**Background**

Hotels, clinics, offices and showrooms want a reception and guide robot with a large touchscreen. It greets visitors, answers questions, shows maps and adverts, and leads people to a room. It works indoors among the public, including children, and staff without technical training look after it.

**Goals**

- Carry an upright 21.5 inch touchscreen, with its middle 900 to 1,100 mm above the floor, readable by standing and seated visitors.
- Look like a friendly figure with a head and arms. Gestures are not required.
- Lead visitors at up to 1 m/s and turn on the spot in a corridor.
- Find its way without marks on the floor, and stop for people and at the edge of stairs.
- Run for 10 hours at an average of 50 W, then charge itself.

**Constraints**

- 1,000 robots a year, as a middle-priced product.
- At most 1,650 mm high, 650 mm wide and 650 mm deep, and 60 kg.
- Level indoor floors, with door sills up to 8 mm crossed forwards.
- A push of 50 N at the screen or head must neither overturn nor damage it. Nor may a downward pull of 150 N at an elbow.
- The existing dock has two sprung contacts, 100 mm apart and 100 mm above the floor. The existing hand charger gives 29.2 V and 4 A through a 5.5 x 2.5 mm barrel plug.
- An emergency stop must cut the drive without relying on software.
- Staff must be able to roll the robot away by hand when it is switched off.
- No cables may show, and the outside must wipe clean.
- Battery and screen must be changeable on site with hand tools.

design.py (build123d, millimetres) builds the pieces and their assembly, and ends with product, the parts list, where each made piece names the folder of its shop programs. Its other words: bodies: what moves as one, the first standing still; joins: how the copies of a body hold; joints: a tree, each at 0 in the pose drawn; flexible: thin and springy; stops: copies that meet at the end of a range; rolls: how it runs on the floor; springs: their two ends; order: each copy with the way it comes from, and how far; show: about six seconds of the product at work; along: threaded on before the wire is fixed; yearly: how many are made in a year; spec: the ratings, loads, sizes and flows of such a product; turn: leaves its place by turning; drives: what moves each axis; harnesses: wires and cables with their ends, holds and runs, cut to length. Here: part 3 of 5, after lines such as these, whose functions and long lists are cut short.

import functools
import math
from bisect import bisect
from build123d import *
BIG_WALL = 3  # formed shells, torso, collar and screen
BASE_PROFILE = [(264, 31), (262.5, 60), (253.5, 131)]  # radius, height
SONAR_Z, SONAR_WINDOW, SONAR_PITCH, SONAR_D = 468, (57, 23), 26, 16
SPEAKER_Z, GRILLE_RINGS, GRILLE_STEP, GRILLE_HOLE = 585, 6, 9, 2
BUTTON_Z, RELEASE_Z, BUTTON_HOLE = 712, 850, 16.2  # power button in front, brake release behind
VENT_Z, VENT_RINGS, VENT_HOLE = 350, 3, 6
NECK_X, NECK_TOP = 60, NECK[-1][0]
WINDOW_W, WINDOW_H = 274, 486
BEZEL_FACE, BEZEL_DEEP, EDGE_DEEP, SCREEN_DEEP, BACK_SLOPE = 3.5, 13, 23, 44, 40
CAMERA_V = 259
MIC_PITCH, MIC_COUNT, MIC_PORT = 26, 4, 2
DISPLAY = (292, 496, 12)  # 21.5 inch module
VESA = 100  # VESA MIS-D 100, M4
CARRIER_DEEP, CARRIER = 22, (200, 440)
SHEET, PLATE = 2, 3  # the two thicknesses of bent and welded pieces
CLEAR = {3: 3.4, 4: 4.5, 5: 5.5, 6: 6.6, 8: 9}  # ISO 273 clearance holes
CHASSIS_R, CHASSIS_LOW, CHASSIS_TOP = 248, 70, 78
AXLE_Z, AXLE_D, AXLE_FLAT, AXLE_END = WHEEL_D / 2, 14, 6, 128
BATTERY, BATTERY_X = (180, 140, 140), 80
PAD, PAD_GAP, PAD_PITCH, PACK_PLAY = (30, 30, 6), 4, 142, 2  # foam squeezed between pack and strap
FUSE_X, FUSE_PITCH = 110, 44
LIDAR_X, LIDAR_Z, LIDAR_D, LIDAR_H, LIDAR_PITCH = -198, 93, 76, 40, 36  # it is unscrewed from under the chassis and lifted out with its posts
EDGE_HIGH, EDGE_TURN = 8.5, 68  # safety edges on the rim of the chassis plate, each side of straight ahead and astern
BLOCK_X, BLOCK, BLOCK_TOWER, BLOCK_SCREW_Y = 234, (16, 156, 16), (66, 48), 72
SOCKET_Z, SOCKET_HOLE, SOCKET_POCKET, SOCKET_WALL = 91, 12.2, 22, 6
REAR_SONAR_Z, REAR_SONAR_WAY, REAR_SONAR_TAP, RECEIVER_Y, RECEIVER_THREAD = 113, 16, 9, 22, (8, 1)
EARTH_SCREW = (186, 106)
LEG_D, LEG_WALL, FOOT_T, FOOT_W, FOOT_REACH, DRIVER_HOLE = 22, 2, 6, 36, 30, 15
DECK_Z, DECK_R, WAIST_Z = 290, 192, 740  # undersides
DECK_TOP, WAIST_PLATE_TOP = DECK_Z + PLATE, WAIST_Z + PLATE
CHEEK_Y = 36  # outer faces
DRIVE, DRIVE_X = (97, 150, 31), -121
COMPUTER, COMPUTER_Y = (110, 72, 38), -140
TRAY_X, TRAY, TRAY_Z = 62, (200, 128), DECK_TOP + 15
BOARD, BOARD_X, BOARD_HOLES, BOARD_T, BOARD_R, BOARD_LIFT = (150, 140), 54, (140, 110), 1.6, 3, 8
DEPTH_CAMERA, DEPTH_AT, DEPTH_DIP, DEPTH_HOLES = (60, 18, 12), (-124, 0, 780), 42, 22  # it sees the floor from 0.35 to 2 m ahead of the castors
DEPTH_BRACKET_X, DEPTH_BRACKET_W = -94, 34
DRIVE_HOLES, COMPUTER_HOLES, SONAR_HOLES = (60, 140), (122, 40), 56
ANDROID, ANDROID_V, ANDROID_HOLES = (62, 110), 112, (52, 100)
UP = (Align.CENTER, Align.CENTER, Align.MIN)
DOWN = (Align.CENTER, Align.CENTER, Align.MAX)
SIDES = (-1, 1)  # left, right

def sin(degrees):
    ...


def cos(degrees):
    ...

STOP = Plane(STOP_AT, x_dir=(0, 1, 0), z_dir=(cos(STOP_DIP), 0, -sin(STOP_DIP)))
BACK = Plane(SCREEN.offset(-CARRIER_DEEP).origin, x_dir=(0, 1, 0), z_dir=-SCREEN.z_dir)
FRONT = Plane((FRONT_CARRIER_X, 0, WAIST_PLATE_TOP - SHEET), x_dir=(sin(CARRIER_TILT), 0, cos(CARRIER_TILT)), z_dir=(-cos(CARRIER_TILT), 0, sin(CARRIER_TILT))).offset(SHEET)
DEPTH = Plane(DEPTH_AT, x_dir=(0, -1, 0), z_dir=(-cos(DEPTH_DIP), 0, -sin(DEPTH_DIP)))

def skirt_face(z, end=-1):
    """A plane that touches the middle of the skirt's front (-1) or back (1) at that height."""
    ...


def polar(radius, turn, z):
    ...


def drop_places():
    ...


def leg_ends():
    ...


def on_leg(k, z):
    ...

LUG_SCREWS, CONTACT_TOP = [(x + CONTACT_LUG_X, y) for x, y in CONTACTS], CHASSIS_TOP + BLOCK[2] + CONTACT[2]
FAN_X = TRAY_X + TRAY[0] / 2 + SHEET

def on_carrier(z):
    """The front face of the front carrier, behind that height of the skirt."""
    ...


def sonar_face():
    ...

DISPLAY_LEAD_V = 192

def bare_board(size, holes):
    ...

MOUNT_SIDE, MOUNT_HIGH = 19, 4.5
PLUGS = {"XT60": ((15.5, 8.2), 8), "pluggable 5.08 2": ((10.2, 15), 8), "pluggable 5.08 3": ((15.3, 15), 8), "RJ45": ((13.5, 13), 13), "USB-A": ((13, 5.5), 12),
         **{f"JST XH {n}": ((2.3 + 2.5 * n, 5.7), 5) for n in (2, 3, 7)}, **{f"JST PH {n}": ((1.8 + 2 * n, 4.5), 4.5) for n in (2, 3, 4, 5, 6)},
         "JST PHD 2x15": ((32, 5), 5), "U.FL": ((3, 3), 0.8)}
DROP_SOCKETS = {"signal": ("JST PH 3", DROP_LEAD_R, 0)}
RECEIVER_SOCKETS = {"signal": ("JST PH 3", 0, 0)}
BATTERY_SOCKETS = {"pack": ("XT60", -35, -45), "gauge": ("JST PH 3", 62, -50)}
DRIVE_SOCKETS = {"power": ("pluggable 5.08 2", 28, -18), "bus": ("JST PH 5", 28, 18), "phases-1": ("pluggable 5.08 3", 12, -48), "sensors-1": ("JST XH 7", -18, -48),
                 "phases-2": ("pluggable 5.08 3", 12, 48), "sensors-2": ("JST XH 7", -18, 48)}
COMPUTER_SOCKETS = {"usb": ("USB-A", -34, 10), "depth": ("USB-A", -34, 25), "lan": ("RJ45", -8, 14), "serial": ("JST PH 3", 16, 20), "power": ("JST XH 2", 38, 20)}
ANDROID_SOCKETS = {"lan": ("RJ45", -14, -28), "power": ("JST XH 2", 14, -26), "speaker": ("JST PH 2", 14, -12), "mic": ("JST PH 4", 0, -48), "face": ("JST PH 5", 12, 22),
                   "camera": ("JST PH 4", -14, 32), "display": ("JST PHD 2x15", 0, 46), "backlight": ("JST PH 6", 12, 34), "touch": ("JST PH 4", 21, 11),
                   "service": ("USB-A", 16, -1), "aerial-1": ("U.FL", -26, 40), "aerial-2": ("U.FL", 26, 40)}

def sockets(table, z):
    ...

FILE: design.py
def make_safety_edge():
    """A rubber switching strip; drawn about the robot's axis."""
    with BuildPart() as strip:
        with BuildSketch(Plane.XZ.rotated((0, 0, -EDGE_TURN))) as profile:
            with Locations((CHASSIS_R, 0)):
                Rectangle(EDGE_HIGH, CHASSIS_TOP - CHASSIS_LOW, align=(Align.MIN, Align.MIN))
            fillet(profile.vertices().group_by(Axis.X)[-1], 2.5)
        revolve(axis=Axis.Z, revolution_arc=2 * EDGE_TURN)
    return strip.part


RECEIVER_FLANGE = (12, 10, 2)


def make_dock_receiver():
    with BuildPart() as receiver:
        Cylinder(RECEIVER_THREAD[0] / 2, BLOCK[0] - 2, align=DOWN)
        fillet(receiver.edges().sort_by(Axis.Z)[0], 2)
        Box(*RECEIVER_FLANGE, align=UP)
        add(sockets(RECEIVER_SOCKETS, RECEIVER_FLANGE[2]))
    return receiver.part


STRIP_Z, STRIP_TURN = (32, 40), 88


def strip_radius(z):
    (r0, z0), (r1, z1), _ = BASE_PROFILE
    return r0 - BIG_WALL - 0.1 + (r1 - r0) * (z - z0) / (z1 - z0)


def make_light_strip():
    """One lies in each half of the base ring."""
    with BuildPart() as strip:
        with BuildSketch(Plane.XZ.rotated((0, 0, -STRIP_TURN))):
            Polygon(*[(strip_radius(z), z) for z in STRIP_Z], *[(strip_radius(z) - 2.5, z) for z in STRIP_Z[::-1]], align=None)
        revolve(axis=Axis.Z, revolution_arc=2 * STRIP_TURN)
    return strip.part


def make_servo_drive():
    with BuildPart() as drive:
        Box(DRIVE[0], DRIVE[1], 3, align=UP)
        with GridLocations(*DRIVE_HOLES, 2, 2):
            Hole(CLEAR[4] / 2)
        Box(DRIVE[0], DRIVE[1] - 24, DRIVE[2], align=UP)
        add(sockets(DRIVE_SOCKETS, DRIVE[2]))
    return drive.part


def make_computer():
    with BuildPart() as computer:
        Box(COMPUTER[0] + 24, COMPUTER[1] - 16, 3, align=UP)
        with GridLocations(*COMPUTER_HOLES, 2, 2):
            Hole(CLEAR[4] / 2)
        Box(*COMPUTER, align=UP)
        with Locations((0, -17, COMPUTER[2])), GridLocations(0, 6, 1, 6):
            Box(COMPUTER[0], 3, 12, mode=Mode.SUBTRACT)  # cooling fins
        add(sockets(COMPUTER_SOCKETS, COMPUTER[2]))
    return computer.part


def make_android_board():
    with BuildPart() as board:
        add(bare_board(ANDROID, ANDROID_HOLES))
        with Locations((-12, 4, BOARD_T)):
            Box(28, 28, 2, align=UP)
            with GridLocations(5, 0, 6, 1):
                Box(1.5, 28, 9, align=UP)  # heat sink
        add(sockets(ANDROID_SOCKETS, BOARD_T))
    return board.part


def make_display():
    """Face up, with its glass against the bezel."""
    with BuildPart() as display:
        with Locations((0, 0, -BEZEL_FACE)):
            Box(*DISPLAY, align=DOWN)
            Box(VESA + 20, VESA + 20, CARRIER_DEEP - BEZEL_FACE, align=DOWN)
        with BuildSketch(Plane.XY.offset(-BEZEL_FACE)):
            RectangleRounded(WINDOW_W - 0.6, WINDOW_H - 0.6, 2)  # touch glass
        extrude(amount=2)
        with Locations((0, 0, -CARRIER_DEEP)), GridLocations(VESA, VESA, 2, 2):
            Hole(4 / 2, 9)
    return display.part


def make_camera():
    with BuildPart() as camera:
        Box(60, 9, 5, align=DOWN)
        Cylinder(2.5, 3, align=UP)
    return camera.part


def make_microphone_array():
    with BuildPart() as array:
        Box(MIC_PITCH * MIC_COUNT - 8, 12, 5, align=DOWN)
        with GridLocations(MIC_PITCH, 0, MIC_COUNT, 1):
            Hole(MIC_PORT / 2 + 0.5, 2)
    return array.part


def make_aerial():
    with BuildPart() as aerial:
        Box(46, 10, 1, align=DOWN)
    return aerial.part


def make_ultrasonic_pair():
    reach = on_carrier(SONAR_Z).to_local_coords(sonar_face().origin).Z
    with BuildPart() as sonar:
        with BuildSketch():
            RectangleRounded(SONAR_HOLES + 8, 26, 3)
        extrude(amount=3)
        with GridLocations(SONAR_HOLES, 0, 2, 1):
            Hole(CLEAR[3] / 2)
        with GridLocations(SONAR_PITCH, 0, 2, 1):
            Cylinder(SONAR_D / 2, reach + 1, align=UP)
            with Locations((0, 0, reach + 1)):
                Hole(SONAR_D / 2 - 1.5, 1)
    return sonar.part


# ---------------------------------------------------------------- Swivel castor
STEM_CASTOR_D = 50  # wheel diameter
STEM_CASTOR_W = 18  # tread width
STEM_CASTOR_H = 70  # height from the floor to the head's top
STEM_CASTOR_OFF = 22  # axle's distance from the swivel axis
STEM_CASTOR_HEAD = 36  # swivel head diameter
STEM_CASTOR_CUP = 4  # height of the head's fixed cup
STEM_CASTOR_T = 2  # sheet thickness of the fork
STEM_CASTOR_KING = 12  # diameter of the king pin
STEM_CASTOR_STEM = 8  # stem diameter, 0 for a bolt hole
STEM_CASTOR_STEML = 15  # stem length above the head, 0 for a bolt hole
STEM_CASTOR_HUB = 22  # room between the fork's legs, the hub's length
STEM_CASTOR_AXLE = 6  # axle diameter


def make_stem_castor_head():
    down = (Align.CENTER, Align.CENTER, Align.MAX)
    with BuildPart() as head:
        Cylinder(STEM_CASTOR_HEAD / 2, STEM_CASTOR_CUP, align=down)
        fillet(head.edges().sort_by(Axis.Z)[-1], STEM_CASTOR_CUP * 0.5)
        Cylinder(STEM_CASTOR_KING / 2, STEM_CASTOR_CUP + STEM_CASTOR_T + 2.4, align=down)
        with Locations((0, 0, -STEM_CASTOR_CUP - STEM_CASTOR_T - 0.4)):
            Cylinder(STEM_CASTOR_KING / 2 + 2.5, 2, align=down)  # the king pin's riveted end, under the fork
        Cylinder(STEM_CASTOR_STEM / 2, STEM_CASTOR_STEML, align=(Align.CENTER, Align.CENTER, Align.MIN))
        chamfer(head.edges().sort_by(Axis.Z)[-1], 1)
    return head.part


def make_stem_castor_fork():
    top = -STEM_CASTOR_CUP - 0.2
    axle = STEM_CASTOR_D / 2 - STEM_CASTOR_H
    with BuildPart() as fork:
        with BuildSketch(Plane.XY.offset(top)):
            Circle(STEM_CASTOR_HEAD / 2)
            Rectangle(STEM_CASTOR_HEAD * 0.7, STEM_CASTOR_HUB + 2 * STEM_CASTOR_T)
        extrude(amount=-STEM_CASTOR_T)
        for s in (-1, 1):  # the legs trail back to the axle
            with BuildSketch(Plane.XZ.offset(s * (STEM_CASTOR_HUB + STEM_CASTOR_T) / 2)):
                with Locations((0, top - STEM_CASTOR_T / 2)):
                    Rectangle(STEM_CASTOR_HEAD * 0.7, STEM_CASTOR_T)
                with Locations((STEM_CASTOR_OFF, axle)):
                    Circle(STEM_CASTOR_AXLE * 1.3)
                make_hull()
            extrude(amount=STEM_CASTOR_T / 2, both=True)
        with Locations(Location((STEM_CASTOR_OFF, 0, axle), (90, 0, 0))):
            Cylinder(STEM_CASTOR_AXLE / 2, STEM_CASTOR_HUB + 2 * STEM_CASTOR_T)
            Cylinder(STEM_CASTOR_AXLE * 0.85, STEM_CASTOR_HUB + 2 * STEM_CASTOR_T + STEM_CASTOR_AXLE * 0.8)  # axle heads
            Cylinder(STEM_CASTOR_AXLE * 0.85, STEM_CASTOR_HUB, mode=Mode.SUBTRACT)
            Cylinder(STEM_CASTOR_AXLE / 2, STEM_CASTOR_HUB)
        Cylinder(STEM_CASTOR_KING / 2 + 0.1, 2 * (STEM_CASTOR_CUP + STEM_CASTOR_T + 0.2), mode=Mode.SUBTRACT)
    return fork.part


def make_stem_castor_wheel():
    with BuildPart() as wheel:
        with Locations(Location((STEM_CASTOR_OFF, 0, STEM_CASTOR_D / 2 - STEM_CASTOR_H), (90, 0, 0))):
            Cylinder(STEM_CASTOR_D / 2, STEM_CASTOR_W)
            fillet(wheel.edges().filter_by(GeomType.CIRCLE), STEM_CASTOR_W * 0.2)
            Cylinder(STEM_CASTOR_D * 0.37, STEM_CASTOR_W, mode=Mode.SUBTRACT)
            Cylinder(STEM_CASTOR_D * 0.37, STEM_CASTOR_W * 0.5)  # the wheel's web, set in from the tread
            Cylinder(STEM_CASTOR_AXLE * 1.15, STEM_CASTOR_HUB - 0.4)
            Cylinder(STEM_CASTOR_AXLE / 2 + 0.1, STEM_CASTOR_HUB, mode=Mode.SUBTRACT)
    return wheel.part


# ---------------------------------------------------------------- Stop button
EMERGENCY_STOP_D = 22  # threaded body in the hole
EMERGENCY_STOP_COLLAR = 29.5  # collar diameter
EMERGENCY_STOP_COLLAR_H = 11  # collar height
EMERGENCY_STOP_HEAD = 40  # mushroom head diameter
EMERGENCY_STOP_HEAD_H = 19  # head height
EMERGENCY_STOP_RISE = 39  # head's top above the panel, without a key
EMERGENCY_STOP_TRAVEL = 5  # travel to the latch
EMERGENCY_STOP_PANEL = 2  # panel thickness that it is drawn for
EMERGENCY_STOP_MAX_PANEL = 5  # thickest panel
EMERGENCY_STOP_NUT = 29  # fixing ring diameter
EMERGENCY_STOP_NUT_H = 6  # fixing ring height
EMERGENCY_STOP_DEEP = 47  # depth behind the panel's front, without solder tabs
EMERGENCY_STOP_BLOCK_W = 10  # width of one contact block
EMERGENCY_STOP_BLOCK_L = 38  # length of the contact blocks
EMERGENCY_STOP_BLOCKS = 2  # contact blocks side by side
EMERGENCY_STOP_SCREW = 5.5  # head of a terminal screw, turned from behind (0: solder tabs)


def make_emergency_stop_body():
    with BuildPart() as body:
        Cylinder(EMERGENCY_STOP_COLLAR / 2, EMERGENCY_STOP_COLLAR_H, align=(Align.CENTER, Align.CENTER, Align.MIN))
        fillet(body.edges().group_by(Axis.Z)[-1], 1.2)
        Cylinder(EMERGENCY_STOP_D / 2, EMERGENCY_STOP_MAX_PANEL + EMERGENCY_STOP_NUT_H + 2, rotation=(180, 0, 0), align=(Align.CENTER, Align.CENTER, Align.MIN))
        with Locations((0, 0, EMERGENCY_STOP_COLLAR_H)):
            Cylinder(0.41 * EMERGENCY_STOP_D + 0.15, 2 * EMERGENCY_STOP_TRAVEL + 2, mode=Mode.SUBTRACT)  # the head's stem slides here
    return body.part


def make_emergency_stop_head():
    with BuildPart() as head:
        with Locations((0, 0, EMERGENCY_STOP_RISE - EMERGENCY_STOP_HEAD_H / 2)):
            Cylinder(EMERGENCY_STOP_HEAD / 2, EMERGENCY_STOP_HEAD_H)
        fillet(head.edges().group_by(Axis.Z)[-1], 0.5 * EMERGENCY_STOP_HEAD_H)
        fillet(head.edges().group_by(Axis.Z)[0], 1.5)
        with Locations((0, 0, EMERGENCY_STOP_COLLAR_H - 0.8)):
            Cylinder(0.41 * EMERGENCY_STOP_D, EMERGENCY_STOP_RISE - EMERGENCY_STOP_COLLAR_H - 2, align=(Align.CENTER, Align.CENTER, Align.MIN))
        with BuildSketch(Plane.XY.offset(EMERGENCY_STOP_RISE)):  # arrows that show the way to turn
            for a in (0, 120, 240):
                SlotArc(CenterArc((0, 0), 0.19 * EMERGENCY_STOP_HEAD, a, 60), 0.035 * EMERGENCY_STOP_HEAD)
                with Locations(Location((0.19 * EMERGENCY_STOP_HEAD * math.cos(math.radians(a)), 0.19 * EMERGENCY_STOP_HEAD * math.sin(math.radians(a)), 0), (0, 0, a + 30))):
                    RegularPolygon(0.07 * EMERGENCY_STOP_HEAD, 3)
        extrude(amount=-0.7, mode=Mode.SUBTRACT)
    return head.part


def make_emergency_stop_nut():
    with BuildPart() as nut:
        with Locations((0, 0, -EMERGENCY_STOP_PANEL - EMERGENCY_STOP_NUT_H / 2)):
            Cylinder(EMERGENCY_STOP_NUT / 2, EMERGENCY_STOP_NUT_H)
            with PolarLocations(EMERGENCY_STOP_NUT / 2, 12):
                Cylinder(0.05 * EMERGENCY_STOP_NUT, EMERGENCY_STOP_NUT_H, mode=Mode.SUBTRACT)
            Cylinder(EMERGENCY_STOP_D / 2, EMERGENCY_STOP_NUT_H, mode=Mode.SUBTRACT)
    return nut.part


def make_emergency_stop_contacts():
    top = -EMERGENCY_STOP_MAX_PANEL - EMERGENCY_STOP_NUT_H - 2
    with BuildPart() as contacts:
        with Locations((0, 0, top - 3)):
            Box(EMERGENCY_STOP_COLLAR, EMERGENCY_STOP_COLLAR, 6)  # coupling on the body's end
        fillet(contacts.edges().filter_by(Axis.Z), 2)
        with Locations((0, 0, (top - 6 - EMERGENCY_STOP_DEEP) / 2)):
            with GridLocations(EMERGENCY_STOP_BLOCK_W, 0, EMERGENCY_STOP_BLOCKS, 1):
                Box(EMERGENCY_STOP_BLOCK_W - 0.3, EMERGENCY_STOP_BLOCK_L, EMERGENCY_STOP_DEEP + top - 6)
        with GridLocations(EMERGENCY_STOP_BLOCK_W, EMERGENCY_STOP_BLOCK_L, EMERGENCY_STOP_BLOCKS, 2):
            with Locations((0, 0, 8 - EMERGENCY_STOP_DEEP)):
                Box(4.5, 12, 4.5, mode=Mode.SUBTRACT)  # the wire goes in at the block's end
        with GridLocations(EMERGENCY_STOP_BLOCK_W, EMERGENCY_STOP_BLOCK_L - 10, EMERGENCY_STOP_BLOCKS, 2):
            with Locations((0, 0, -EMERGENCY_STOP_DEEP)):
                Cylinder(EMERGENCY_STOP_SCREW / 2 + 0.5, 6, mode=Mode.SUBTRACT)
            with Locations((0, 0, 2.2 - EMERGENCY_STOP_DEEP)):
                Cylinder(EMERGENCY_STOP_SCREW / 2, 2.4)  # terminal screw, sunk
            with Locations((0, 0, 1 - EMERGENCY_STOP_DEEP)):
                Box(EMERGENCY_STOP_SCREW, 1, 1.6, mode=Mode.SUBTRACT)
    return contacts.part

# ---------------------------------------------------------------- Power button and brake release
PANEL_PUSH_BUTTON_BARREL = 16  # barrel thread, major diameter
PANEL_PUSH_BUTTON_HEAD = 18  # head diameter
PANEL_PUSH_BUTTON_HEAD_H = 2  # head height
PANEL_PUSH_BUTTON_BUTTON = 12  # button diameter
PANEL_PUSH_BUTTON_RAISE = 0.3  # how far the button stands above the head
PANEL_PUSH_BUTTON_TRAVEL = 2.5  # button travel
PANEL_PUSH_BUTTON_THREAD_L = 15  # threaded length behind the panel's front
PANEL_PUSH_BUTTON_DEPTH = 26  # depth behind the panel's front, without the tabs
PANEL_PUSH_BUTTON_TABS = [[-4.0, 0], [0, 0], [4.0, 0], [0, -4.0], [0, 4.0]]  # tabs' places, x and y
PANEL_PUSH_BUTTON_TAB_L = 7  # tab length
PANEL_PUSH_BUTTON_NUT = 18  # nut across flats
PANEL_PUSH_BUTTON_PANEL = 2  # panel thickness for which the nut is drawn
PANEL_PUSH_BUTTON_RING = [14.4]  # diameter of the light ring, on lit sizes


def make_panel_push_button_body():
    with BuildPart() as body:
        with Locations((0, 0, PANEL_PUSH_BUTTON_HEAD_H / 2)):
            Cylinder(PANEL_PUSH_BUTTON_HEAD / 2, PANEL_PUSH_BUTTON_HEAD_H)
        chamfer(body.edges().sort_by(Axis.Z)[-1], 0.8)
        with Locations((0, 0, -PANEL_PUSH_BUTTON_THREAD_L / 2)):
            Cylinder(PANEL_PUSH_BUTTON_BARREL / 2, PANEL_PUSH_BUTTON_THREAD_L)
        with Locations((0, 0, -PANEL_PUSH_BUTTON_DEPTH / 2)):
            Cylinder(PANEL_PUSH_BUTTON_BARREL / 2 - 1, PANEL_PUSH_BUTTON_DEPTH)  # plastic switch block
        with Locations(*[(x, y, -PANEL_PUSH_BUTTON_DEPTH - PANEL_PUSH_BUTTON_TAB_L / 2) for x, y in PANEL_PUSH_BUTTON_TABS]):
            Box(0.5, 2.2 if PANEL_PUSH_BUTTON_BARREL < 14 else 2.8, PANEL_PUSH_BUTTON_TAB_L)
        with Locations(*[Location((x, y, -PANEL_PUSH_BUTTON_DEPTH - PANEL_PUSH_BUTTON_TAB_L + 2), (0, 90, 0)) for x, y in PANEL_PUSH_BUTTON_TABS]):
            Cylinder(0.6, 1, mode=Mode.SUBTRACT)
        for ring in PANEL_PUSH_BUTTON_RING:  # light ring round the button
            with Locations((0, 0, PANEL_PUSH_BUTTON_HEAD_H)):
                Cylinder(ring / 2, 0.5, mode=Mode.SUBTRACT)
        with Locations((0, 0, PANEL_PUSH_BUTTON_HEAD_H - 2.6 - PANEL_PUSH_BUTTON_TRAVEL)):
            Cylinder(PANEL_PUSH_BUTTON_BUTTON / 2 + 0.1, 9, align=(Align.CENTER, Align.CENTER, Align.MIN), mode=Mode.SUBTRACT)
    return body.part


def make_panel_push_button_button():
    with BuildPart() as button:
        with Locations((0, 0, PANEL_PUSH_BUTTON_HEAD_H - 2.5)):
            Cylinder(PANEL_PUSH_BUTTON_BUTTON / 2, 2.5 + PANEL_PUSH_BUTTON_RAISE, align=(Align.CENTER, Align.CENTER, Align.MIN))
        fillet(button.edges().sort_by(Axis.Z)[-1], 0.25)
    return button.part


def make_panel_push_button_nut():
    with BuildPart() as nut:
        with BuildSketch(Plane.XY.offset(-PANEL_PUSH_BUTTON_PANEL)):
            RegularPolygon(PANEL_PUSH_BUTTON_NUT / 2, 6, major_radius=False)
            Circle(PANEL_PUSH_BUTTON_BARREL / 2 + 0.04, mode=Mode.SUBTRACT)
        extrude(amount=-3)
    return nut.part


# ---------------------------------------------------------------- Charge socket
DC_PANEL_SOCKET_PIN = 2.45  # centre pin
DC_PANEL_SOCKET_MOUTH = 6.3  # opening for the plug
DC_PANEL_SOCKET_FLANGE = 13.8  # flange diameter
DC_PANEL_SOCKET_FLANGE_H = 2  # flange height
DC_PANEL_SOCKET_NECK = 12  # major diameter of the neck's thread
DC_PANEL_SOCKET_FLATS = 11  # across the neck's two flats
DC_PANEL_SOCKET_LEN = 14  # neck length behind the panel's front
DC_PANEL_SOCKET_DEEP = 10  # depth that the plug enters
DC_PANEL_SOCKET_PANEL = 2  # panel thickness as drawn
DC_PANEL_SOCKET_NUT = 14  # nut, across flats
DC_PANEL_SOCKET_NUT_H = 4.3  # nut height
DC_PANEL_SOCKET_TAGS = [[0, 0], [0, -4], [0, 4]]  # solder tags, as [x, y]: centre pin, sleeve, switch
DC_PANEL_SOCKET_TAG = [2.2, 0.4, 4.5]  # tag: width, thickness, length


def make_dc_panel_socket_body():
    with BuildPart() as body:
        Cylinder(DC_PANEL_SOCKET_NECK / 2, DC_PANEL_SOCKET_LEN, align=(Align.CENTER, Align.CENTER, Align.MAX))
        Box(DC_PANEL_SOCKET_NECK, DC_PANEL_SOCKET_FLATS, 2 * DC_PANEL_SOCKET_LEN, mode=Mode.INTERSECT)  # two flats keep it from turning
        Cylinder(DC_PANEL_SOCKET_FLANGE / 2, DC_PANEL_SOCKET_FLANGE_H, align=(Align.CENTER, Align.CENTER, Align.MIN))
        chamfer(body.edges().group_by(Axis.Z)[-1], 0.5)
        with Locations((0, 0, DC_PANEL_SOCKET_FLANGE_H)):
            Cylinder(DC_PANEL_SOCKET_MOUTH / 2, DC_PANEL_SOCKET_DEEP, align=(Align.CENTER, Align.CENTER, Align.MAX), mode=Mode.SUBTRACT)
    return body.part


def make_dc_panel_socket_metal():
    wide, thick, long = DC_PANEL_SOCKET_TAG
    with BuildPart() as metal:
        with Locations((0, 0, DC_PANEL_SOCKET_FLANGE_H - DC_PANEL_SOCKET_DEEP)):
            Cylinder(DC_PANEL_SOCKET_PIN / 2, DC_PANEL_SOCKET_DEEP - 1, align=(Align.CENTER, Align.CENTER, Align.MIN))
        fillet(metal.edges().group_by(Axis.Z)[-1], 0.3 * DC_PANEL_SOCKET_PIN)
        for x, y in DC_PANEL_SOCKET_TAGS:
            with Locations((x, y, -DC_PANEL_SOCKET_LEN - long / 2)):
                Box(wide, thick, long)
            with Locations(Location((x, y, -DC_PANEL_SOCKET_LEN - 0.65 * long), (90, 0, 0))):
                Cylinder(0.28 * wide, 2, mode=Mode.SUBTRACT)  # wire eye
    return metal.part


def make_dc_panel_socket_nut():
    with BuildPart() as nut:
        with BuildSketch(Plane.XY.offset(-DC_PANEL_SOCKET_PANEL)):
            RegularPolygon(DC_PANEL_SOCKET_NUT / 2, 6, major_radius=False, rotation=30)
            Circle(DC_PANEL_SOCKET_NECK / 2 + 0.02, mode=Mode.SUBTRACT)
        extrude(amount=-DC_PANEL_SOCKET_NUT_H)
    return nut.part


# ---------------------------------------------------------------- Speaker
SPEAKER_FRAME_W = 78  # frame's width, both ways
SPEAKER_FRAME_DEEP = 34  # depth behind the flange
SPEAKER_FRAME_CUT = 73  # cut-out
SPEAKER_FRAME_PITCH = 63  # between the screw holes, both ways
SPEAKER_FRAME_HOLE = 4  # screw hole
SPEAKER_FRAME_TRAY = 20  # basket depth
SPEAKER_FRAME_MAG = 50  # magnet diameter
SPEAKER_FRAME_MAG_T = 8  # magnet thickness
SPEAKER_FRAME_MAG_ID = 22  # magnet's hole
SPEAKER_FRAME_PLATE = 3  # thickness of each steel plate at the magnet


def make_speaker_frame_frame():
    a, b = SPEAKER_FRAME_CUT / 2 - 1.5, min(SPEAKER_FRAME_MAG / 2 + 3, SPEAKER_FRAME_CUT / 2 - 2)
    with BuildPart() as frame:
        with BuildSketch(Plane.XZ):  # 0.8 mm sheet, pressed to a bowl
            with BuildLine():
                Polyline((0, -SPEAKER_FRAME_TRAY), (b, -SPEAKER_FRAME_TRAY), (a + 0.9, 0), (a + 0.9, 0.8), (a, 0.8), (b - 0.9, -SPEAKER_FRAME_TRAY + 0.8), (0, -SPEAKER_FRAME_TRAY + 0.8), close=True)
            make_face()
        revolve(axis=Axis.Z)
        with PolarLocations((a + b) / 2, 4):
            with Locations((0, 0, -SPEAKER_FRAME_TRAY * 0.48)):
                Box(12, SPEAKER_FRAME_CUT * 0.42, SPEAKER_FRAME_TRAY * 0.5, mode=Mode.SUBTRACT)  # windows behind the cone
        with BuildSketch():
            with BuildSketch(mode=Mode.PRIVATE) as rounds:
                Circle(SPEAKER_FRAME_W / 2)
                with GridLocations(SPEAKER_FRAME_PITCH, SPEAKER_FRAME_PITCH, 2, 2):
                    Circle(SPEAKER_FRAME_HOLE)
            make_hull(rounds.sketch.edges())
            Circle(a, mode=Mode.SUBTRACT)
            with GridLocations(SPEAKER_FRAME_PITCH, SPEAKER_FRAME_PITCH, 2, 2):
                Circle(SPEAKER_FRAME_HOLE / 2, mode=Mode.SUBTRACT)
        extrude(amount=0.8)
        with Locations((0, 0, -SPEAKER_FRAME_TRAY), (0, 0, -SPEAKER_FRAME_TRAY - SPEAKER_FRAME_PLATE - SPEAKER_FRAME_MAG_T)):
            Cylinder(SPEAKER_FRAME_MAG / 2 - 1, SPEAKER_FRAME_PLATE, align=(Align.CENTER, Align.CENTER, Align.MAX))
        with Locations((0, 0, -SPEAKER_FRAME_TRAY)):
            Cylinder(SPEAKER_FRAME_MAG_ID / 2 - 2, SPEAKER_FRAME_DEEP - SPEAKER_FRAME_TRAY, align=(Align.CENTER, Align.CENTER, Align.MAX))  # the pole
    return frame.part


def make_speaker_frame_magnet():
    with BuildPart() as magnet:
        with Locations((0, 0, -SPEAKER_FRAME_TRAY - SPEAKER_FRAME_PLATE)):
            Cylinder(SPEAKER_FRAME_MAG / 2, SPEAKER_FRAME_MAG_T, align=(Align.CENTER, Align.CENTER, Align.MAX))
            Cylinder(SPEAKER_FRAME_MAG_ID / 2, SPEAKER_FRAME_MAG_T, align=(Align.CENTER, Align.CENTER, Align.MAX), mode=Mode.SUBTRACT)
        chamfer(magnet.edges().filter_by(GeomType.CIRCLE), 0.5)
    return magnet.part


def make_speaker_frame_cone():
    a, c, low, roll = SPEAKER_FRAME_CUT / 2 - 1.5, SPEAKER_FRAME_MAG_ID / 2 - 1.4, -SPEAKER_FRAME_TRAY + 2.5, 0.08 * SPEAKER_FRAME_W
    with BuildPart() as cone:
        with BuildSketch(Plane.XZ):  # edge, half-round roll, cone and dust cap: one curve drawn twice, 0.4 mm apart
            with BuildLine():
                for z in (0.8, 1.2):
                    Line((a + 1.5, z), (a - 0.5, z))
                    ThreePointArc((a - 0.5, z), (a - 0.5 - roll / 2, z + 0.35 * roll), (a - 0.5 - roll, z))
                    Line((a - 0.5 - roll, z), (c, low + z))
                    ThreePointArc((c, low + z), (c / 2, low + z + 0.26 * c), (0, low + z + 0.35 * c))
                Line((a + 1.5, 0.8), (a + 1.5, 1.2))
                Line((0, low + 0.35 * c + 0.8), (0, low + 0.35 * c + 1.2))
            make_face()
        revolve(axis=Axis.Z)
        with BuildSketch(Plane.XY.offset(0.8)):  # the card ring that holds the edge down
            Circle(SPEAKER_FRAME_W / 2 - 0.5)
            Circle(a + 0.5, mode=Mode.SUBTRACT)
            with GridLocations(SPEAKER_FRAME_PITCH, SPEAKER_FRAME_PITCH, 2, 2):
                Circle(SPEAKER_FRAME_HOLE, mode=Mode.SUBTRACT)
        extrude(amount=1.2)
    return cone.part


def make_speaker_frame_terminals():
    inner = SPEAKER_FRAME_MAG / 2 - 0.9
    long = min(SPEAKER_FRAME_CUT / 2 - 0.8, SPEAKER_FRAME_MAG / 2 + 8) - inner  # so that the tags pass the cut-out
    with BuildPart() as terminals:
        with Locations((0, -inner, -SPEAKER_FRAME_TRAY)):
            Box(10, 2.8, 1, align=(Align.CENTER, Align.MAX, Align.MAX))  # fibre board under the bowl's floor
        with Locations((-3, -inner, -SPEAKER_FRAME_TRAY - 1), (3, -inner, -SPEAKER_FRAME_TRAY - 1)):
            Box(2.4, long, 0.5, align=(Align.CENTER, Align.MAX, Align.MAX))
    return terminals.part


# ---------------------------------------------------------------- Fan
FAN_S = 60  # side of the square frame
FAN_T = 15  # depth of the frame
FAN_P = 50  # pitch of the four screw holes
FAN_HOLE = 4.3  # screw hole
FAN_FL = 7.5  # thickness of each of the two flanges
FAN_BORE = 57  # air duct's inner diameter
FAN_HUB = 29  # rotor hub's diameter
FAN_BLADES = 7  # blades
FAN_ARMS = 3  # struts that hold the motor
FAN_ARM = 2.4  # depth of the struts
FAN_WIRE = 1.2  # lead's outer diameter


def make_fan_frame():
    with BuildPart() as frame:
        with BuildSketch(Plane.XY, Plane.XY.offset(FAN_T - FAN_FL)):
            RectangleRounded(FAN_S, FAN_S, (FAN_S - FAN_P) * 0.42)
        extrude(amount=FAN_FL)
        with Locations((0, 0, FAN_T / 2)):
            Cylinder(FAN_S / 2 - 0.2, FAN_T)
            Cylinder(FAN_BORE / 2, FAN_T, mode=Mode.SUBTRACT)
        with Locations((0, 0, FAN_ARM / 2)):
            Cylinder(FAN_HUB / 2, FAN_ARM)  # motor's base, with the circuit board inside
        reach = (FAN_BORE + 1 - FAN_HUB) / 2 + 1
        for k in range(FAN_ARMS):
            with Locations(Location((0, 0, 0), (0, 0, 360 / FAN_ARMS * k - 90)) * Location((FAN_HUB / 2 - 1 + reach / 2, 0, FAN_ARM / 2))):
                Box(reach, 2 * FAN_WIRE + 1.4, FAN_ARM)
        with Locations(*[(x, y, FAN_T / 2) for x in (-FAN_P / 2, FAN_P / 2) for y in (-FAN_P / 2, FAN_P / 2)]):
            Cylinder(FAN_HOLE / 2, FAN_T, mode=Mode.SUBTRACT)
        with Locations((0, -FAN_HUB / 2 + 1 - FAN_S / 2, FAN_WIRE / 2)):
            Box(2 * FAN_WIRE + 0.1, FAN_S, FAN_WIRE + 0.1, mode=Mode.SUBTRACT)  # the leads' channel, out through the flange
    return frame.part


def make_fan_rotor():
    low, high = FAN_ARM + 0.4, FAN_T - 0.5
    tall, tip = high - low - 0.8, FAN_BORE / 2 - 0.012 * FAN_S - 0.1
    with BuildPart() as blade:
        for r, lean in ((FAN_HUB / 2 - 0.6, 48), (tip + 2, 28)):
            c, s = math.cos(math.radians(lean)), math.sin(math.radians(lean))
            half = tall / s / 2 * 0.94
            with BuildSketch(Plane((r, 0, (low + high) / 2), (0, c, s), (1, 0, 0))):
                with BuildLine():
                    ThreePointArc((-half, 0), (0, half * 0.14 + 0.5 + FAN_S / 150), (half, 0))
                    ThreePointArc((half, 0), (0, half * 0.14), (-half, 0))
                make_face()
        loft()
        with Locations((0, 0, (low + high) / 2)):
            Cylinder(tip, high - low, mode=Mode.INTERSECT)
    with BuildPart() as rotor:
        with Locations((0, 0, (low + high) / 2)):
            Cylinder(FAN_HUB / 2, high - low)
        fillet(rotor.edges().group_by(Axis.Z)[-1], FAN_HUB * 0.04)
        for k in range(FAN_BLADES):
            add(blade.part.rotate(Axis.Z, 360 / FAN_BLADES * k))
    return rotor.part


# ================================================================ Where the electrics sit
STRAP_TOP, BOARD_Z, AERIAL_U = CHASSIS_TOP + BATTERY[2] + PAD_GAP + SHEET, TRAY_Z + SHEET + BOARD_LIFT, 100
PACK, SERVO, NAVIGATOR = Plane((BATTERY_X, 0, CHASSIS_TOP)), Plane((DRIVE_X, 0, DECK_TOP)), Plane((0, COMPUTER_Y, DECK_TOP))
CHARGE, REAR_SONAR = (Plane((BLOCK_X, 0, z), x_dir=(0, 1, 0), z_dir=(1, 0, 0)) for z in (SOCKET_Z, REAR_SONAR_Z))
RECEIVERS = [Plane((BLOCK_X - BLOCK[0], side * RECEIVER_Y, SOCKET_Z), x_dir=(0, 1, 0), z_dir=(-1, 0, 0)) for side in SIDES]
FAN = Plane((FAN_X, 0, VENT_Z), x_dir=(0, 0, 1), z_dir=(-1, 0, 0))
INTERFACE = Plane(BACK.location * Location((0, ANDROID_V, SHEET + BOARD_LIFT)))
BUTTON, BUTTON_TAIL = skirt_face(BUTTON_Z).offset(0.05), PANEL_PUSH_BUTTON_DEPTH + PANEL_PUSH_BUTTON_TAB_L
RELEASE = skirt_face(RELEASE_Z, 1).offset(0.05)
LEGS = ["Front leg-1", "Front leg-2", "Rear leg-1", "Rear leg-2"]
# the controller board's sockets: reference, x, y on the board
BOARD_SOCKETS = {"battery": ("J1", 50, -48), "charge": ("J2", 54, 63), "drive": ("J3", -64, -30), "bus": ("J4", -66, 30), "computer": ("J5", -6, -44),
                 "screen": ("J6", 4, 48), "fan": ("J7", 68, -22), "base": ("J8", -67, 0), "front": ("J9", -42, 50), "stop": ("J10", 24, 48),
                 "rear": ("J11", 8, 63), "gauge": ("J12", 68, -40), "brake-1": ("J13", -48, -63.2), "brake-2": ("J14", -48, 63.2),
                 "release": ("J15", 70, 20)}
# tie mounts: what each sticks to, its place there, and the way its bundle runs
MOUNTS = {
    **{name: ("Chassis plate-1", Plane((x, y, CHASSIS_TOP), x_dir=(cos(turn), sin(turn), 0)))
       for name, x, y, turn in (("left", -125, -112, 80), ("middle", -125, 0, 0), ("right", -125, 112, -80), ("rear", 184, 56, 100))},
    **{name: (f"Cheek-{(3 + side) // 2}", Plane((x, side * (CHEEK_Y - PLATE), z), x_dir=(sin(lean), 0, cos(lean)), z_dir=(0, -side, 0)))
       for name, side, x, z, lean in (("trunk low", -1, -50, 846, 0), ("trunk high", -1, -50, 940, 0),
                                      ("stop low", 1, 2, 848, 0), ("stop middle", 1, 2, 955, 0), ("stop high", 1, 22, 1060, 25), ("face", 1, -8, 1178, 50))},
}


def plug(copy, plane, table, top, name):
    """The end of a harness in a socket of a bought unit."""
    kind, x, y = table[name]
    return {"on": copy, "by": kind, "at": plane.from_local_coords((x, y, top + PLUGS[kind][1] + 1)), "out": plane.z_dir, "row": plane.x_dir}


at_pack = functools.partial(plug, "Battery-1", PACK, BATTERY_SOCKETS, BATTERY[2])
at_drive = functools.partial(plug, "Servo drive-1", SERVO, DRIVE_SOCKETS, DRIVE[2])
at_computer = functools.partial(plug, "Navigation computer-1", NAVIGATOR, COMPUTER_SOCKETS, COMPUTER[2])
at_android = functools.partial(plug, "Android board-1", INTERFACE, ANDROID_SOCKETS, BOARD_T)


def at_board(name):
    return {"board": "Controller board-1", "ref": BOARD_SOCKETS[name][0]}


def wire_end(copy, by, at, out, **more):
    return {"on": copy, "by": by, "at": at, "out": out, **more}


def leg_tie(k, z, turn, bundle):
    """A cable tie round a leg and a bundle of that diameter, which lies on the side that turn names."""
    foot, top = leg_ends()[k]
    return {"tie": LEGS[k], "at": on_leg(k, z) + Vector(cos(turn), sin(turn)) * (LEG_D / 2 + bundle / 2 + 0.4), "along": (top - foot).normalized()}


def mount_tie(name, bundle):
    plane = MOUNTS[name][1]
    return {"tie": f"Tie mount-{list(MOUNTS).index(name) + 1}", "at": plane.offset(MOUNT_HIGH + bundle / 2 + 0.2).origin, "along": plane.x_dir}


def straight(first, second, gauge, *cores, pin=1):
    """Wires (net, colour, amps) from the pins of one end, counted from that pin, to those of another."""
    return [[net, f"{first}.{pin + k}", f"{second}.{k + 1}", f"{gauge} {colour}", amps] for k, (net, colour, amps) in enumerate(cores)]


def behind(u, v, deep):
    return BACK.from_local_coords((u, v, deep - CARRIER_DEEP))


def motor_harness(k, side):
    """Twin ferrules in the drive's plug take the phases on to the braking relay."""
    signals = (("+5V", "red"), ("GND", "black"), ("HALL_U", "yellow"), ("HALL_V", "green"), ("HALL_W", "blue"), ("ENC_A", "white"), ("ENC_B", "grey"))
    phases = [(f"M{k}_{phase}", colour, 4.2) for phase, colour in zip("UVW", ("yellow", "green", "blue"))]
    return {
        "name": f"Motor {k}", "after": "@tray",
        "ends": {"motor": wire_end(f"Hub motor stator-{k}", "lead", (0, side * AXLE_END, AXLE_Z), (0, -side, 0), pitch=0.4),
                 "phases": at_drive(f"phases-{k}"), "sensors": at_drive(f"sensors-{k}"), "brake": at_board(f"brake-{k}")},
        "holds": {"leg": leg_tie(k - 1, 205, side * 90, 7), "fork": {"at": (-120, side * 96, 365), "along": (0, -side, 1)}},
        "runs": [{"via": ["motor", 175, (-4, side * 98, 100), (-40, side * 104, 160), "leg", 195, (-108, side * 120, DECK_Z), "fork"], "cover": "sleeve"},
                 ["fork", 65, "phases"], ["fork", 70, "sensors"], ["phases", 165, (-52, side * 54, 380), "brake"]],
        "wires": straight("motor", "phases", "AWG18 silicone", *phases) + straight("phases", "brake", "AWG18 silicone", *phases)
        + straight("motor", "sensors", "AWG26 flex", *[(f"M{k}_{net}", colour, 0.05) for net, colour in signals], pin=4)}


TAPED = 2.2  # from a shell to the middle of a lead that is taped inside it
# Units that are wired on the bench, with a plug in line. name: where the plugs meet, the way toward the unit, wire size, cores, the end that it mates
PIGTAILS = {
    "Front edge": ((-134, 174, 86), (0, 1, 0), "AWG26", [("BUMP", "brown", 0.01), ("GND", "black", 0.01)], "Base.edge"),
    "Rear edge": ((104, 176, 86), (0, 1, 0), "AWG26", [("BUMP", "brown", 0.01), ("GND", "black", 0.01)], "Rear.edge"),
    "Front light": ((-134, -174, 86), (0, -1, 0), "AWG26", [("+12V_LIGHT", "red", 0.17), ("LIGHT", "blue", 0.17)], "Base.light"),
    "Light": ((82, 186, 114), (0, 1, 0), "AWG26", [("+12V_LIGHT", "red", 0.17), ("LIGHT", "blue", 0.17)], "Rear.light"),
    "Rear sonar": ((190, 48, 124), (0, -1, 0), "AWG26", [("+5V", "red", 0.02), ("TRIGGER", "white", 0.01), ("ECHO2", "green", 0.01), ("GND", "black", 0.02)], "Rear.sonar"),
    "Button": ((-68, 46, 640), (0, 0, 1), "AWG26", [("BUTTON", "red", 0.02), ("PRESSED", "orange", 0.02), ("LAMP", "yellow", 0.02), ("GND", "black", 0.02)], "Front.button"),
    "Release button": ((82, 30, 630), (0, 0, 1), "AWG26", [("BUTTON", "red", 0.05), ("RELEASE", "white", 0.05)], "Release.button"),
    "Speaker": ((-62, -38, 606), (0, 0, -1), "AWG24", [("SPK+", "red", 0.8), ("SPK-", "black", 0.8)], "Trunk.speaker"),
}


def in_line(name, own=False, **more):
    """The plug of the frame's harness that meets a pigtail, or the pigtail's own."""
    at, out, _, cores, mate = PIGTAILS[name]
    return {"by": f"JST SM {len(cores)}", "at": at, "out": Vector(out) * (1 if own else -1), "row": (1, 0, 0), "mates": mate if own else f"{name}.plug", **more}


def pigtail(name, after, unit, plugged, *via, holds=None):
    return {"name": name, "after": after, "ends": {"unit": unit, "plug": in_line(name, True, after=plugged)}, "holds": holds or {},
            "runs": [["unit", *via, "plug"]], "wires": straight("unit", "plug", PIGTAILS[name][2], *PIGTAILS[name][3])}


def light_lead(name, k, half, turn, taped_z, plugged, up, onward):
    """A light strip's lead is taped up the inside of its half of the base ring."""
    _, (r1, z1), (r2, z2) = BASE_PROFILE
    slope = (r2 - r1) / (z2 - z1)
    tape = {"by": "tape", "on": half, "at": polar(r1 + slope * (taped_z - z1) - BIG_WALL - TAPED, turn, taped_z), "along": polar(slope, turn, 1)}
    pads = wire_end(f"Light strip-{k}", "solder", polar(strip_radius(STRIP_Z[1]) - 2, turn, STRIP_Z[1]), polar(-0.2, turn, 1))
    return pigtail(name, f"Light strip-{k}", pads, plugged, up, "tape", onward, holds={"tape": tape})


def feed(name, first, second, pin=1):
    return straight(first, second, PIGTAILS[name][2], *PIGTAILS[name][3], pin=pin)


def sensor_wires(end, net, pin):
    return straight("board", end, "AWG26", ("+5V", "red", 0.02), (net, "yellow", 0.01), ("GND", "black", 0.02), pin=pin)


def at_drop_sensors(*copies):
    return {f"drop {k}": {**plug(f"Drop sensor-{k}", Plane(drop_places()[k - 1]), DROP_SOCKETS, 0, "signal"), "keyed": f"marker sleeve {k}"} for k in copies}


def screen_lead(name, copy, start, socket_end, kind, d, amps, *via, holds=None):
    return {"name": name, "after": "Android screw-1", "ends": {"unit": wire_end(copy, "lead", behind(*start), BACK.z_dir), "board": socket_end},
            "holds": holds or {}, "runs": [["unit", *via, "board"]], "cables": [{"kind": kind, "d": d, "from": "unit", "to": "board", "amps": amps}]}


def taped(u, v, d):
    return {"by": "tape", "on": "Screen carrier-1", "at": behind(u, v, CARRIER_DEEP + SHEET + d / 2 + 0.1), "along": BACK.y_dir}


# Rails
#   VBAT 25.6 V, 15 A fuse: pack to controller board, with the SMBus of its gauge (Battery)
#   DOCK and CORD 29 V 4 A: each inlet has its own fuse, diodes and sense input, and CORD blocks K2 (Charge, which also grounds the chassis)
#   VDRIVE 25.6 V 8.3 A, limited to 13 A by the drive, behind the 16 A relays K2 and K3 in series, with precharge: servo drive (Drive supply); 12.6 A a phase at peak torque
#     Each contact of the stop button (Stop) at once drops one of them. With K2 the drive loses its enable (Drive bus), and K4 and K5 short the phases (Motor 1, 2).
#   BUTTON 25.6 V, 0.5 A fuse, always live: the power button (Front) pulls the main relay K1, which the controller then holds. After a long press and
#     the staff's code on the screen, or with a tenth of the charge left, the computers shut down and the controller lets K1 go.
#     While it is held, the release button (Release) pulls K4 and K5 alone: the robot then rolls freely, whether off, stopped or on its cord.
#   +12V_BASE 1.6 A, with a fuse for each branch: navigation computer (Computer, 2 A), fan (Fan, 0.5 A), light strips (Base, Rear, 0.75 A);
#     the computer's USB feeds the lidar (Lidar) and the depth camera (Depth camera)
#   +12V_SCREEN 2 A, 3 A fuse: Android board (Trunk), which feeds display (Display, Backlight, Touch), camera, microphones, speaker and face board
#   +5V 0.16 A: controller; drop sensors and safety edges (Base, Rear), dock receivers (Rear), ultrasonic pairs (Front, Rear)
# Each hub motor, with its Hall sensors and encoder, has a channel of the servo drive (Motor 1, 2), which the controller commands (Drive bus).
HARNESSES = [
    {"name": "Battery", "after": "@tray",
     "ends": {"pack": {**at_pack("pack"), "keyed": "sockets on the pack, pins on the board"}, "board": at_board("battery"), "gauge": at_pack("gauge"), "data": at_board("gauge"),
              **{name: wire_end("Fuse holder-1", "spade 6.3", (FUSE_X + 7 * end, -10, STRAP_TOP + 10), (0, -1, 0), row=(1, 0, 0)) for name, end in (("fuse in", -1), ("fuse out", 1))}},
     "holds": {"leg": leg_tie(2, 250, 0, 7.8), "top": leg_tie(2, 350, -10, 7.8)},
     "runs": [["pack", 115, (75, -58, 255), (100, -50, 235), "fuse in"], ["pack", 150, (70, -62, 262), (112, -74, 228), "leg"], ["fuse out", 90, "leg"], ["gauge", 70, "leg"],
              ["leg", 118, (122, -107, DECK_Z), "top", 80, (102, -68, 378), "board"], ["top", 105, (112, -62, 376), "data"]],
     "wires": [["PACK", "pack.2", "fuse in.1", "AWG14 silicone red", 10], ["VBAT", "fuse out.1", "board.2", "AWG14 silicone red", 10],
               ["GND", "pack.1", "board.1", "AWG14 silicone black", 10], *straight("gauge", "data", "AWG26", ("SDA", "white", 0.01), ("SCL", "green", 0.01))]},
    {"name": "Charge", "after": "Block screw-1",
     "ends": {"board": {**at_board("charge"), "after": "@tray"},
              "socket": wire_end("Charge socket tags-1", "solder", (BLOCK_X - 18, 0, SOCKET_Z - 2), (-1, 0, 0), after="Charge socket nut-1", pins={"1": (BLOCK_X - 18, 0, SOCKET_Z), "2": (BLOCK_X - 18, 0, SOCKET_Z - 4)}),
              "chassis": wire_end("Earth screw-1", "ring M4", (*EARTH_SCREW, CHASSIS_TOP), (-1, 0, 0), row=(0, 0, 1)),
              **{name: wire_end(f"Lug screw-{k + 1}", "ring M4", (*LUG_SCREWS[k], CONTACT_TOP), (-0.8, 0.6, 0), row=(0, 0, 1)) for k, name in enumerate(("plus", "minus"))}},
     "holds": {"fork": {"at": (168, 92, 114), "along": (-1, 0.4, 0.5)}, "leg": {**leg_tie(3, 185, 10, 5.6), "after": "@tray"}, "top": {**leg_tie(3, 345, 25, 5.6), "after": "@tray"}},
     "runs": [["socket", 125, (194, 8, 100), (188, 60, 108), "fork"], ["plus", 155, (192, -20, 108), (188, 60, 108), "fork"], ["minus", 55, "fork"], ["chassis", 135, (140, 100, 105), "leg"],
              {"via": ["fork", 95, "leg", 175, (124, 108, DECK_Z), "top", 90, (106, 78, 376), "board"], "cover": "braid"}],
     "wires": [["CORD", "socket.1", "board.1", "AWG18 silicone red", 4], ["GND", "socket.2", "board.2", "AWG18 silicone black", 4],
               ["GND", "minus.1", "board.3", "AWG18 silicone black", 4], ["GND", "chassis.1", "board.4", "AWG18 silicone black", 0.1], ["DOCK", "plus.1", "board.5", "AWG18 silicone orange", 4]]},
    {"name": "Drive supply", "after": "@tray", "ends": {"board": at_board("drive"), "drive": at_drive("power")}, "runs": [["board", 140, (-52, -26, 385), "drive"]],
     "wires": straight("board", "drive", "AWG14 silicone", ("GND", "black", 8.3), ("VDRIVE", "red", 8.3))},
    {"name": "Drive bus", "after": "@tray", "ends": {"board": at_board("bus"), "drive": at_drive("bus")}, "runs": [{"via": ["board", 135, (-52, 26, 372), "drive"], "cover": "twisted"}],
     "wires": straight("board", "drive", "AWG24", ("BUS_A", "white", 0.05), ("BUS_B", "blue", 0.05), ("GND", "black", 0.05), ("RUN1", "orange", 0.01), ("SINK1", "grey", 0.01))},
    *[motor_harness(k, side) for k, side in enumerate(SIDES, 1)],
    {"name": "Computer", "after": "@tray", "ends": {"board": at_board("computer"), "power": at_computer("power"), "serial": at_computer("serial")},
     "holds": {"fork": {"at": (36, -82, 365), "along": (0, -1, 0)}}, "runs": [["board", 60, "fork", 55, "power"], ["fork", 60, "serial"]],
     "wires": straight("board", "power", "AWG22", ("+12V_COMPUTER", "yellow", 1.1), ("GND", "black", 1.1))
     + straight("board", "serial", "AWG26", ("TX", "white", 0.01), ("RX", "green", 0.01), ("GND", "black", 0.01), pin=3)},
    {"name": "Fan", "after": "Board screw-1", "ends": {"board": at_board("fan"), "fan": wire_end("Fan frame-1", "lead", FAN.from_local_coords((18, -FAN_S / 2, FAN_WIRE)), -FAN.y_dir, row=FAN.x_dir, pitch=FAN_WIRE)},
     "runs": [{"via": ["board", 90, (135, -44, 362), "fan"], "cover": "twisted"}], "wires": straight("board", "fan", "AWG26", ("+12V_FAN", "red", 0.12), ("GND", "black", 0.12))},
    {"name": "Lidar", "after": "@tray", "ends": {"lidar": wire_end("Lidar-1", "lead", (LIDAR_X + LIDAR_D / 2, 0, LIDAR_Z + 4), (1, 0, 0)), "computer": at_computer("usb")},
     "holds": {"low": leg_tie(0, 150, 180, 3.5), "leg": leg_tie(0, 220, 180, 3.5)},
     "runs": [["lidar", 170, (-90, -30, 93), (-66, -80, 110), "low", 71, "leg", 275, (-100, -114, DECK_Z), (-95, -122, 370), (-60, -126, 405), "computer"]],
     "cables": [{"kind": "USB cable", "d": 3.5, "from": "lidar", "to": "computer", "amps": 0.4}]},
    {"name": "Base", "after": "Tie mount-4",
     "ends": {"board": {**at_board("base"), "after": "@tray", "fitted_in_place": True}, "edge": in_line("Front edge"),
              "light": in_line("Front light", keyed="pins here, sockets for the safety edge"), **at_drop_sensors(1, 2, 3, 4)},
     "holds": {"left": mount_tie("left", 2.8), "middle": mount_tie("middle", 3), "right": mount_tie("right", 2.8), "fork": {"at": (-53, 0, 130), "along": (0, 0, 1)}},
     "runs": [["drop 1", 80, "right", 150, "fork"], ["drop 2", 100, (-160, 30, 85), "middle", 95, "fork"], ["drop 3", 100, (-160, -30, 85), "middle"], ["drop 4", 80, "left", 150, "fork"],
              ["edge", 55, "right"], ["light", 55, "left"], {"via": ["fork", 290, (-53, 0, DECK_Z), (-38, 0, 358), "board"], "cover": "braid"}],
     "wires": [wire for k in (1, 2, 3, 4) for wire in sensor_wires(f"drop {k}", f"DROP{k}", 3 * k - 2)]
     + feed("Front edge", "board", "edge", 13) + feed("Front light", "board", "light", 15)},
    {"name": "Rear", "after": "Block screw-1",
     "ends": {"board": {**at_board("rear"), "after": "@tray"}, "edge": in_line("Rear edge"), "sonar": in_line("Rear sonar"),
              "light": in_line("Light", keyed="pins here, sockets for the safety edge"), **at_drop_sensors(5, 6),
              **{f"eye {k}": plug(f"Dock receiver-{k}", plane, RECEIVER_SOCKETS, RECEIVER_FLANGE[2], "signal") for k, plane in enumerate(RECEIVERS, 1)}},
     "holds": {"plate": mount_tie("rear", 4.4), **{name: {**leg_tie(3, z, turn, 6), "after": "@tray"} for name, z, turn in (("low", 150, 70), ("high", 235, 70), ("top", 355, 85))}},
     "runs": [["drop 6", 110, (196, 0, 86), "plate"], ["eye 1", 90, (194, 0, 90), "plate"], ["eye 2", 50, "plate"], ["drop 5", 42, "plate"], ["plate", 140, (150, 112, 98), "low"],
              ["sonar", 120, (160, 108, 124), "low"], ["edge", 100, "low"], ["light", 95, "low"],
              {"via": ["low", 86, "high", 140, (119, 116, DECK_Z), "top", 120, (66, 90, 385), "board"], "cover": "braid"}],
     "wires": [wire for k, (end, net) in enumerate((("drop 5", "DROP5"), ("drop 6", "DROP6"), ("eye 1", "BEACON1"), ("eye 2", "BEACON2"))) for wire in sensor_wires(end, net, 3 * k + 1)]
     + feed("Rear sonar", "board", "sonar", 13) + feed("Rear edge", "board", "edge", 17) + feed("Light", "board", "light", 19)},
    pigtail("Front edge", "Tie mount-4", wire_end("Safety edge-1", "lead", polar(CHASSIS_R + 3, 182 - EDGE_TURN, CHASSIS_TOP), (0, 0, 1)), "Tie mount-4", 68),
    pigtail("Rear edge", "Block screw-1", wire_end("Safety edge-2", "lead", polar(CHASSIS_R + 3, EDGE_TURN - 2, CHASSIS_TOP), (0, 0, 1)), "Block screw-1", 50),
    pigtail("Rear sonar", "Block screw-1", wire_end("Ultrasonic pair-2", "lead", REAR_SONAR.origin, (-1, 0, 0)), "Block screw-1", 70),
    light_lead("Front light", 1, "Base ring-1", 254, 74, "Front ring screw-1", 35, 110),
    light_lead("Light", 2, "Base ring rear-1", 76, 100, "Rear ring screw-1", 65, 65),
    {"name": "Front", "after": "Carrier screw-1",
     "ends": {"board": at_board("front"), "sonar": wire_end("Ultrasonic pair-1", "lead", on_carrier(SONAR_Z).origin, -FRONT.z_dir), "button": in_line("Button")},
     "holds": {"low": leg_tie(1, 420, -90, 4), "high": leg_tie(1, 570, -90, 3)},
     "runs": [{"via": ["board", 130, "low", 151, "high", 65, "button"], "cover": "braid"}, ["low", 155, "sonar"]],
     "wires": feed("Button", "board", "button")
     + straight("board", "sonar", "AWG26", ("+5V", "red", 0.02), ("TRIGGER", "white", 0.01), ("ECHO1", "green", 0.01), ("GND", "black", 0.02), pin=5)},
    pigtail("Button", "Power button nut-1", wire_end("Power button body-1", "solder", BUTTON.offset(-BUTTON_TAIL).origin, -BUTTON.z_dir,
                                                     pins={str(k): BUTTON.from_local_coords((*tab, -BUTTON_TAIL)) for k, tab in enumerate(PANEL_PUSH_BUTTON_TABS[1:], 1)}),
            "@skirt front", 160, (-45, 12, 700)),
    {"name": "Release", "after": "Stop button contacts-1", "ends": {"board": at_board("release"), "button": in_line("Release button")},
     "holds": {"low": leg_tie(3, 430, -45, 2), "high": leg_tie(3, 560, -45, 2)}, "runs": [{"via": ["board", 130, "low", 132, "high", 75, "button"], "cover": "twisted"}],
     "wires": feed("Release button", "board", "button")},
    pigtail("Release button", "Release button nut-1",
            wire_end("Release button body-1", "solder", RELEASE.offset(-BUTTON_TAIL).origin, -RELEASE.z_dir,
                     pins={str(k): RELEASE.from_local_coords((*tab, -BUTTON_TAIL)) for k, tab in enumerate(PANEL_PUSH_BUTTON_TABS[1:3], 1)}),
            "@skirt rear", 110, (50, 0, 800), "high", 41, "low", 140,
            holds={name: {"by": "tape", "on": "Skirt rear-1", "at": skirt_face(z, 1).offset(-BIG_WALL - TAPED).origin, "along": skirt_face(z, 1).y_dir} for name, z in (("high", 765), ("low", 725))}),
    {"name": "Depth camera", "after": "Stop button contacts-1",
     "ends": {"camera": wire_end("Depth camera-1", "lead", DEPTH.from_local_coords((DEPTH_BRACKET_W / 2 + 5, 0, -DEPTH_CAMERA[2])), -DEPTH.z_dir), "computer": at_computer("depth")},
     "holds": {f"leg {k}": leg_tie(0, z, -40, 3.5) for k, z in enumerate((450, 550, 650))},
     "runs": [["camera", 295, (-65, -14, 812), (-28, 6, 780), (-28, 6, WAIST_Z), "leg 2", 101, "leg 1", 101, "leg 0", 100, "computer"]],
     "cables": [{"kind": "USB cable", "d": 3.5, "from": "camera", "to": "computer", "amps": 0.4}]},
    pigtail("Speaker", "Speaker screw-1", wire_end("Speaker terminals-1", "solder", on_carrier(SPEAKER_Z).from_local_coords((0, -SPEAKER_FRAME_MAG / 2 - 6, -SPEAKER_FRAME_TRAY - 1.5)),
                                                   -FRONT.z_dir, row=(0, 1, 0), pitch=6), "Stop button contacts-1", 110),
    {"name": "Stop", "after": "Stop button contacts-1",
     "ends": {"board": at_board("stop"), **{name: wire_end("Stop button contacts-1", "ferrule", STOP.from_local_coords((0, end * EMERGENCY_STOP_BLOCK_L / 2, 8 - EMERGENCY_STOP_DEEP)),
                                                         STOP.y_dir * end, row=STOP.x_dir, pitch=EMERGENCY_STOP_BLOCK_W) for name, end in (("in", -1), ("out", 1))}},
     "holds": {**{f"leg {k}": leg_tie(3, z, -110, 4) for k, z in enumerate((410, 540, 670))}, **{name: mount_tie(f"stop {name}", 4) for name in ("low", "middle", "high")}},
     "runs": [{"via": ["board", 90, "leg 0", 132, "leg 1", 132, "leg 2", 230, (-13, 7, WAIST_Z), "low", 108, "middle", 109, "high"], "cover": "braid"},
              ["high", 105, "in"], ["high", 195, (42, 14, 1170), (68, 2, 1208), "out"]],
     "wires": [["LAMP", "board.1", "in.1", "AWG24 red", 0.06], ["RUN1", "board.2", "out.1", "AWG24 orange", 0.06],
               ["LAMP", "board.3", "in.2", "AWG24 red", 0.02], ["RUN2", "board.4", "out.2", "AWG24 white", 0.02]]},
    {"name": "Trunk", "after": "Stop button contacts-1",
     "ends": {"board": at_board("screen"), "computer": at_computer("lan"), "lan": at_android("lan"), "power": at_android("power"), "audio": at_android("speaker"),
              "speaker": in_line("Speaker")},
     "holds": {**{f"leg {k}": leg_tie(0, z, 40, 6.2) for k, z in enumerate((470, 570, 670))}, "low": mount_tie("trunk low", 7), "high": mount_tie("trunk high", 7)},
     "runs": [["computer", 140, "leg 0", 101, "leg 1", 101, "leg 2"], ["board", 240, (20, 0, 410), "leg 0"], ["speaker", 60, "leg 2"],
              {"via": ["leg 2", 220, (-27, -7, WAIST_Z), "low", 95, "high"], "cover": "braid"},
              ["high", 195, (-20, -18, 1010), "lan"], ["high", 225, (-25, 4, 1020), "power"], ["high", 240, (-22, 10, 1035), "audio"]],
     "wires": straight("board", "power", "AWG22", ("+12V_SCREEN", "yellow", 2), ("GND", "black", 2)) + feed("Speaker", "audio", "speaker"),
     "cables": [{"kind": "Cat6", "d": 4, "from": "computer", "to": "lan", "amps": 0.05}]},
    {"name": "Face", "after": "@face", "ends": {"android": at_android("face"), "face": {"board": "Face board-1", "ref": "J1"}}, "holds": {"cheek": mount_tie("face", 3.4)},
     "runs": [{"via": ["android", 195, (-50, 14, 1085), "cheek", 305, (55, 0, 1228), (NECK_X, 0, NECK_TOP), (35, 0, 1372), "face"], "cover": "braid"}],
     "wires": straight("android", "face", "AWG26", ("+5V", "red", 0.27), ("EYE1", "white", 0.01), ("EYE2", "yellow", 0.01), ("MOUTH", "green", 0.01), ("GND", "black", 0.27))},

    *[screen_lead(name, "Touch display-1", (u, DISPLAY_LEAD_V, BEZEL_FACE + DISPLAY[2]), at_android(name.lower()), kind, d, amps, long, behind(u, v, 66))
      for name, u, v, kind, d, amps, long in (("Display", -4, 178, "dual-channel LVDS cable, 30 way", 4.5, 0.8, 100), ("Backlight", 10, 172, "backlight cable, 6 way", 3, 1, 105),
                                              ("Touch", 22, 160, "USB cable", 2.2, 0.1, 120))],
    screen_lead("Camera", "Camera-1", (-20, CAMERA_V, BEZEL_FACE + 5), at_android("camera"), "USB cable", 2.2, 0.15, 64, "tape", 90, behind(-20, 165, 58), holds={"tape": taped(-20, 209, 2.2)}),
    screen_lead("Microphones", "Microphone array-1", (0, -CAMERA_V, BEZEL_FACE + 5), at_android("mic"), "USB cable", 2.2, 0.06, 65, "low", 81, "middle", 133, "high", 100, behind(28, 28, 34), behind(8, 54, 57),
                holds={"low": taped(0, -205, 2.2), "middle": taped(0, -125, 2.2), "high": taped(36, 0, 2.2)}),
    *[screen_lead(f"Aerial {k}", f"Aerial-{k}", (side * (AERIAL_U - 10), CAMERA_V, BEZEL_FACE + 1), {**at_android(f"aerial-{k}"), "exit": BACK.y_dir}, "coax", 1.13, 0.01,
                  95, behind(side * 60, 232, 30), "tape", 58, holds={"tape": taped(side * 34, 205, 1.13)}) for k, side in enumerate(SIDES, 1)],
]


# ================================================================ Assembly
def seat(at, out):
    """The place of a piece whose +Z points that way."""
    return Plane(at, z_dir=out).location


def level(places, z, out=1):
    return [seat((x, y, z), (0, 0, out)) for x, y in places]


def flanks(places, y, out=1):
    """The same places on the left side, then on the right."""
    return [Plane((x, side * y, z), x_dir=(1, 0, 0), z_dir=(0, side * out, 0)).location for side in SIDES for x, z in places]
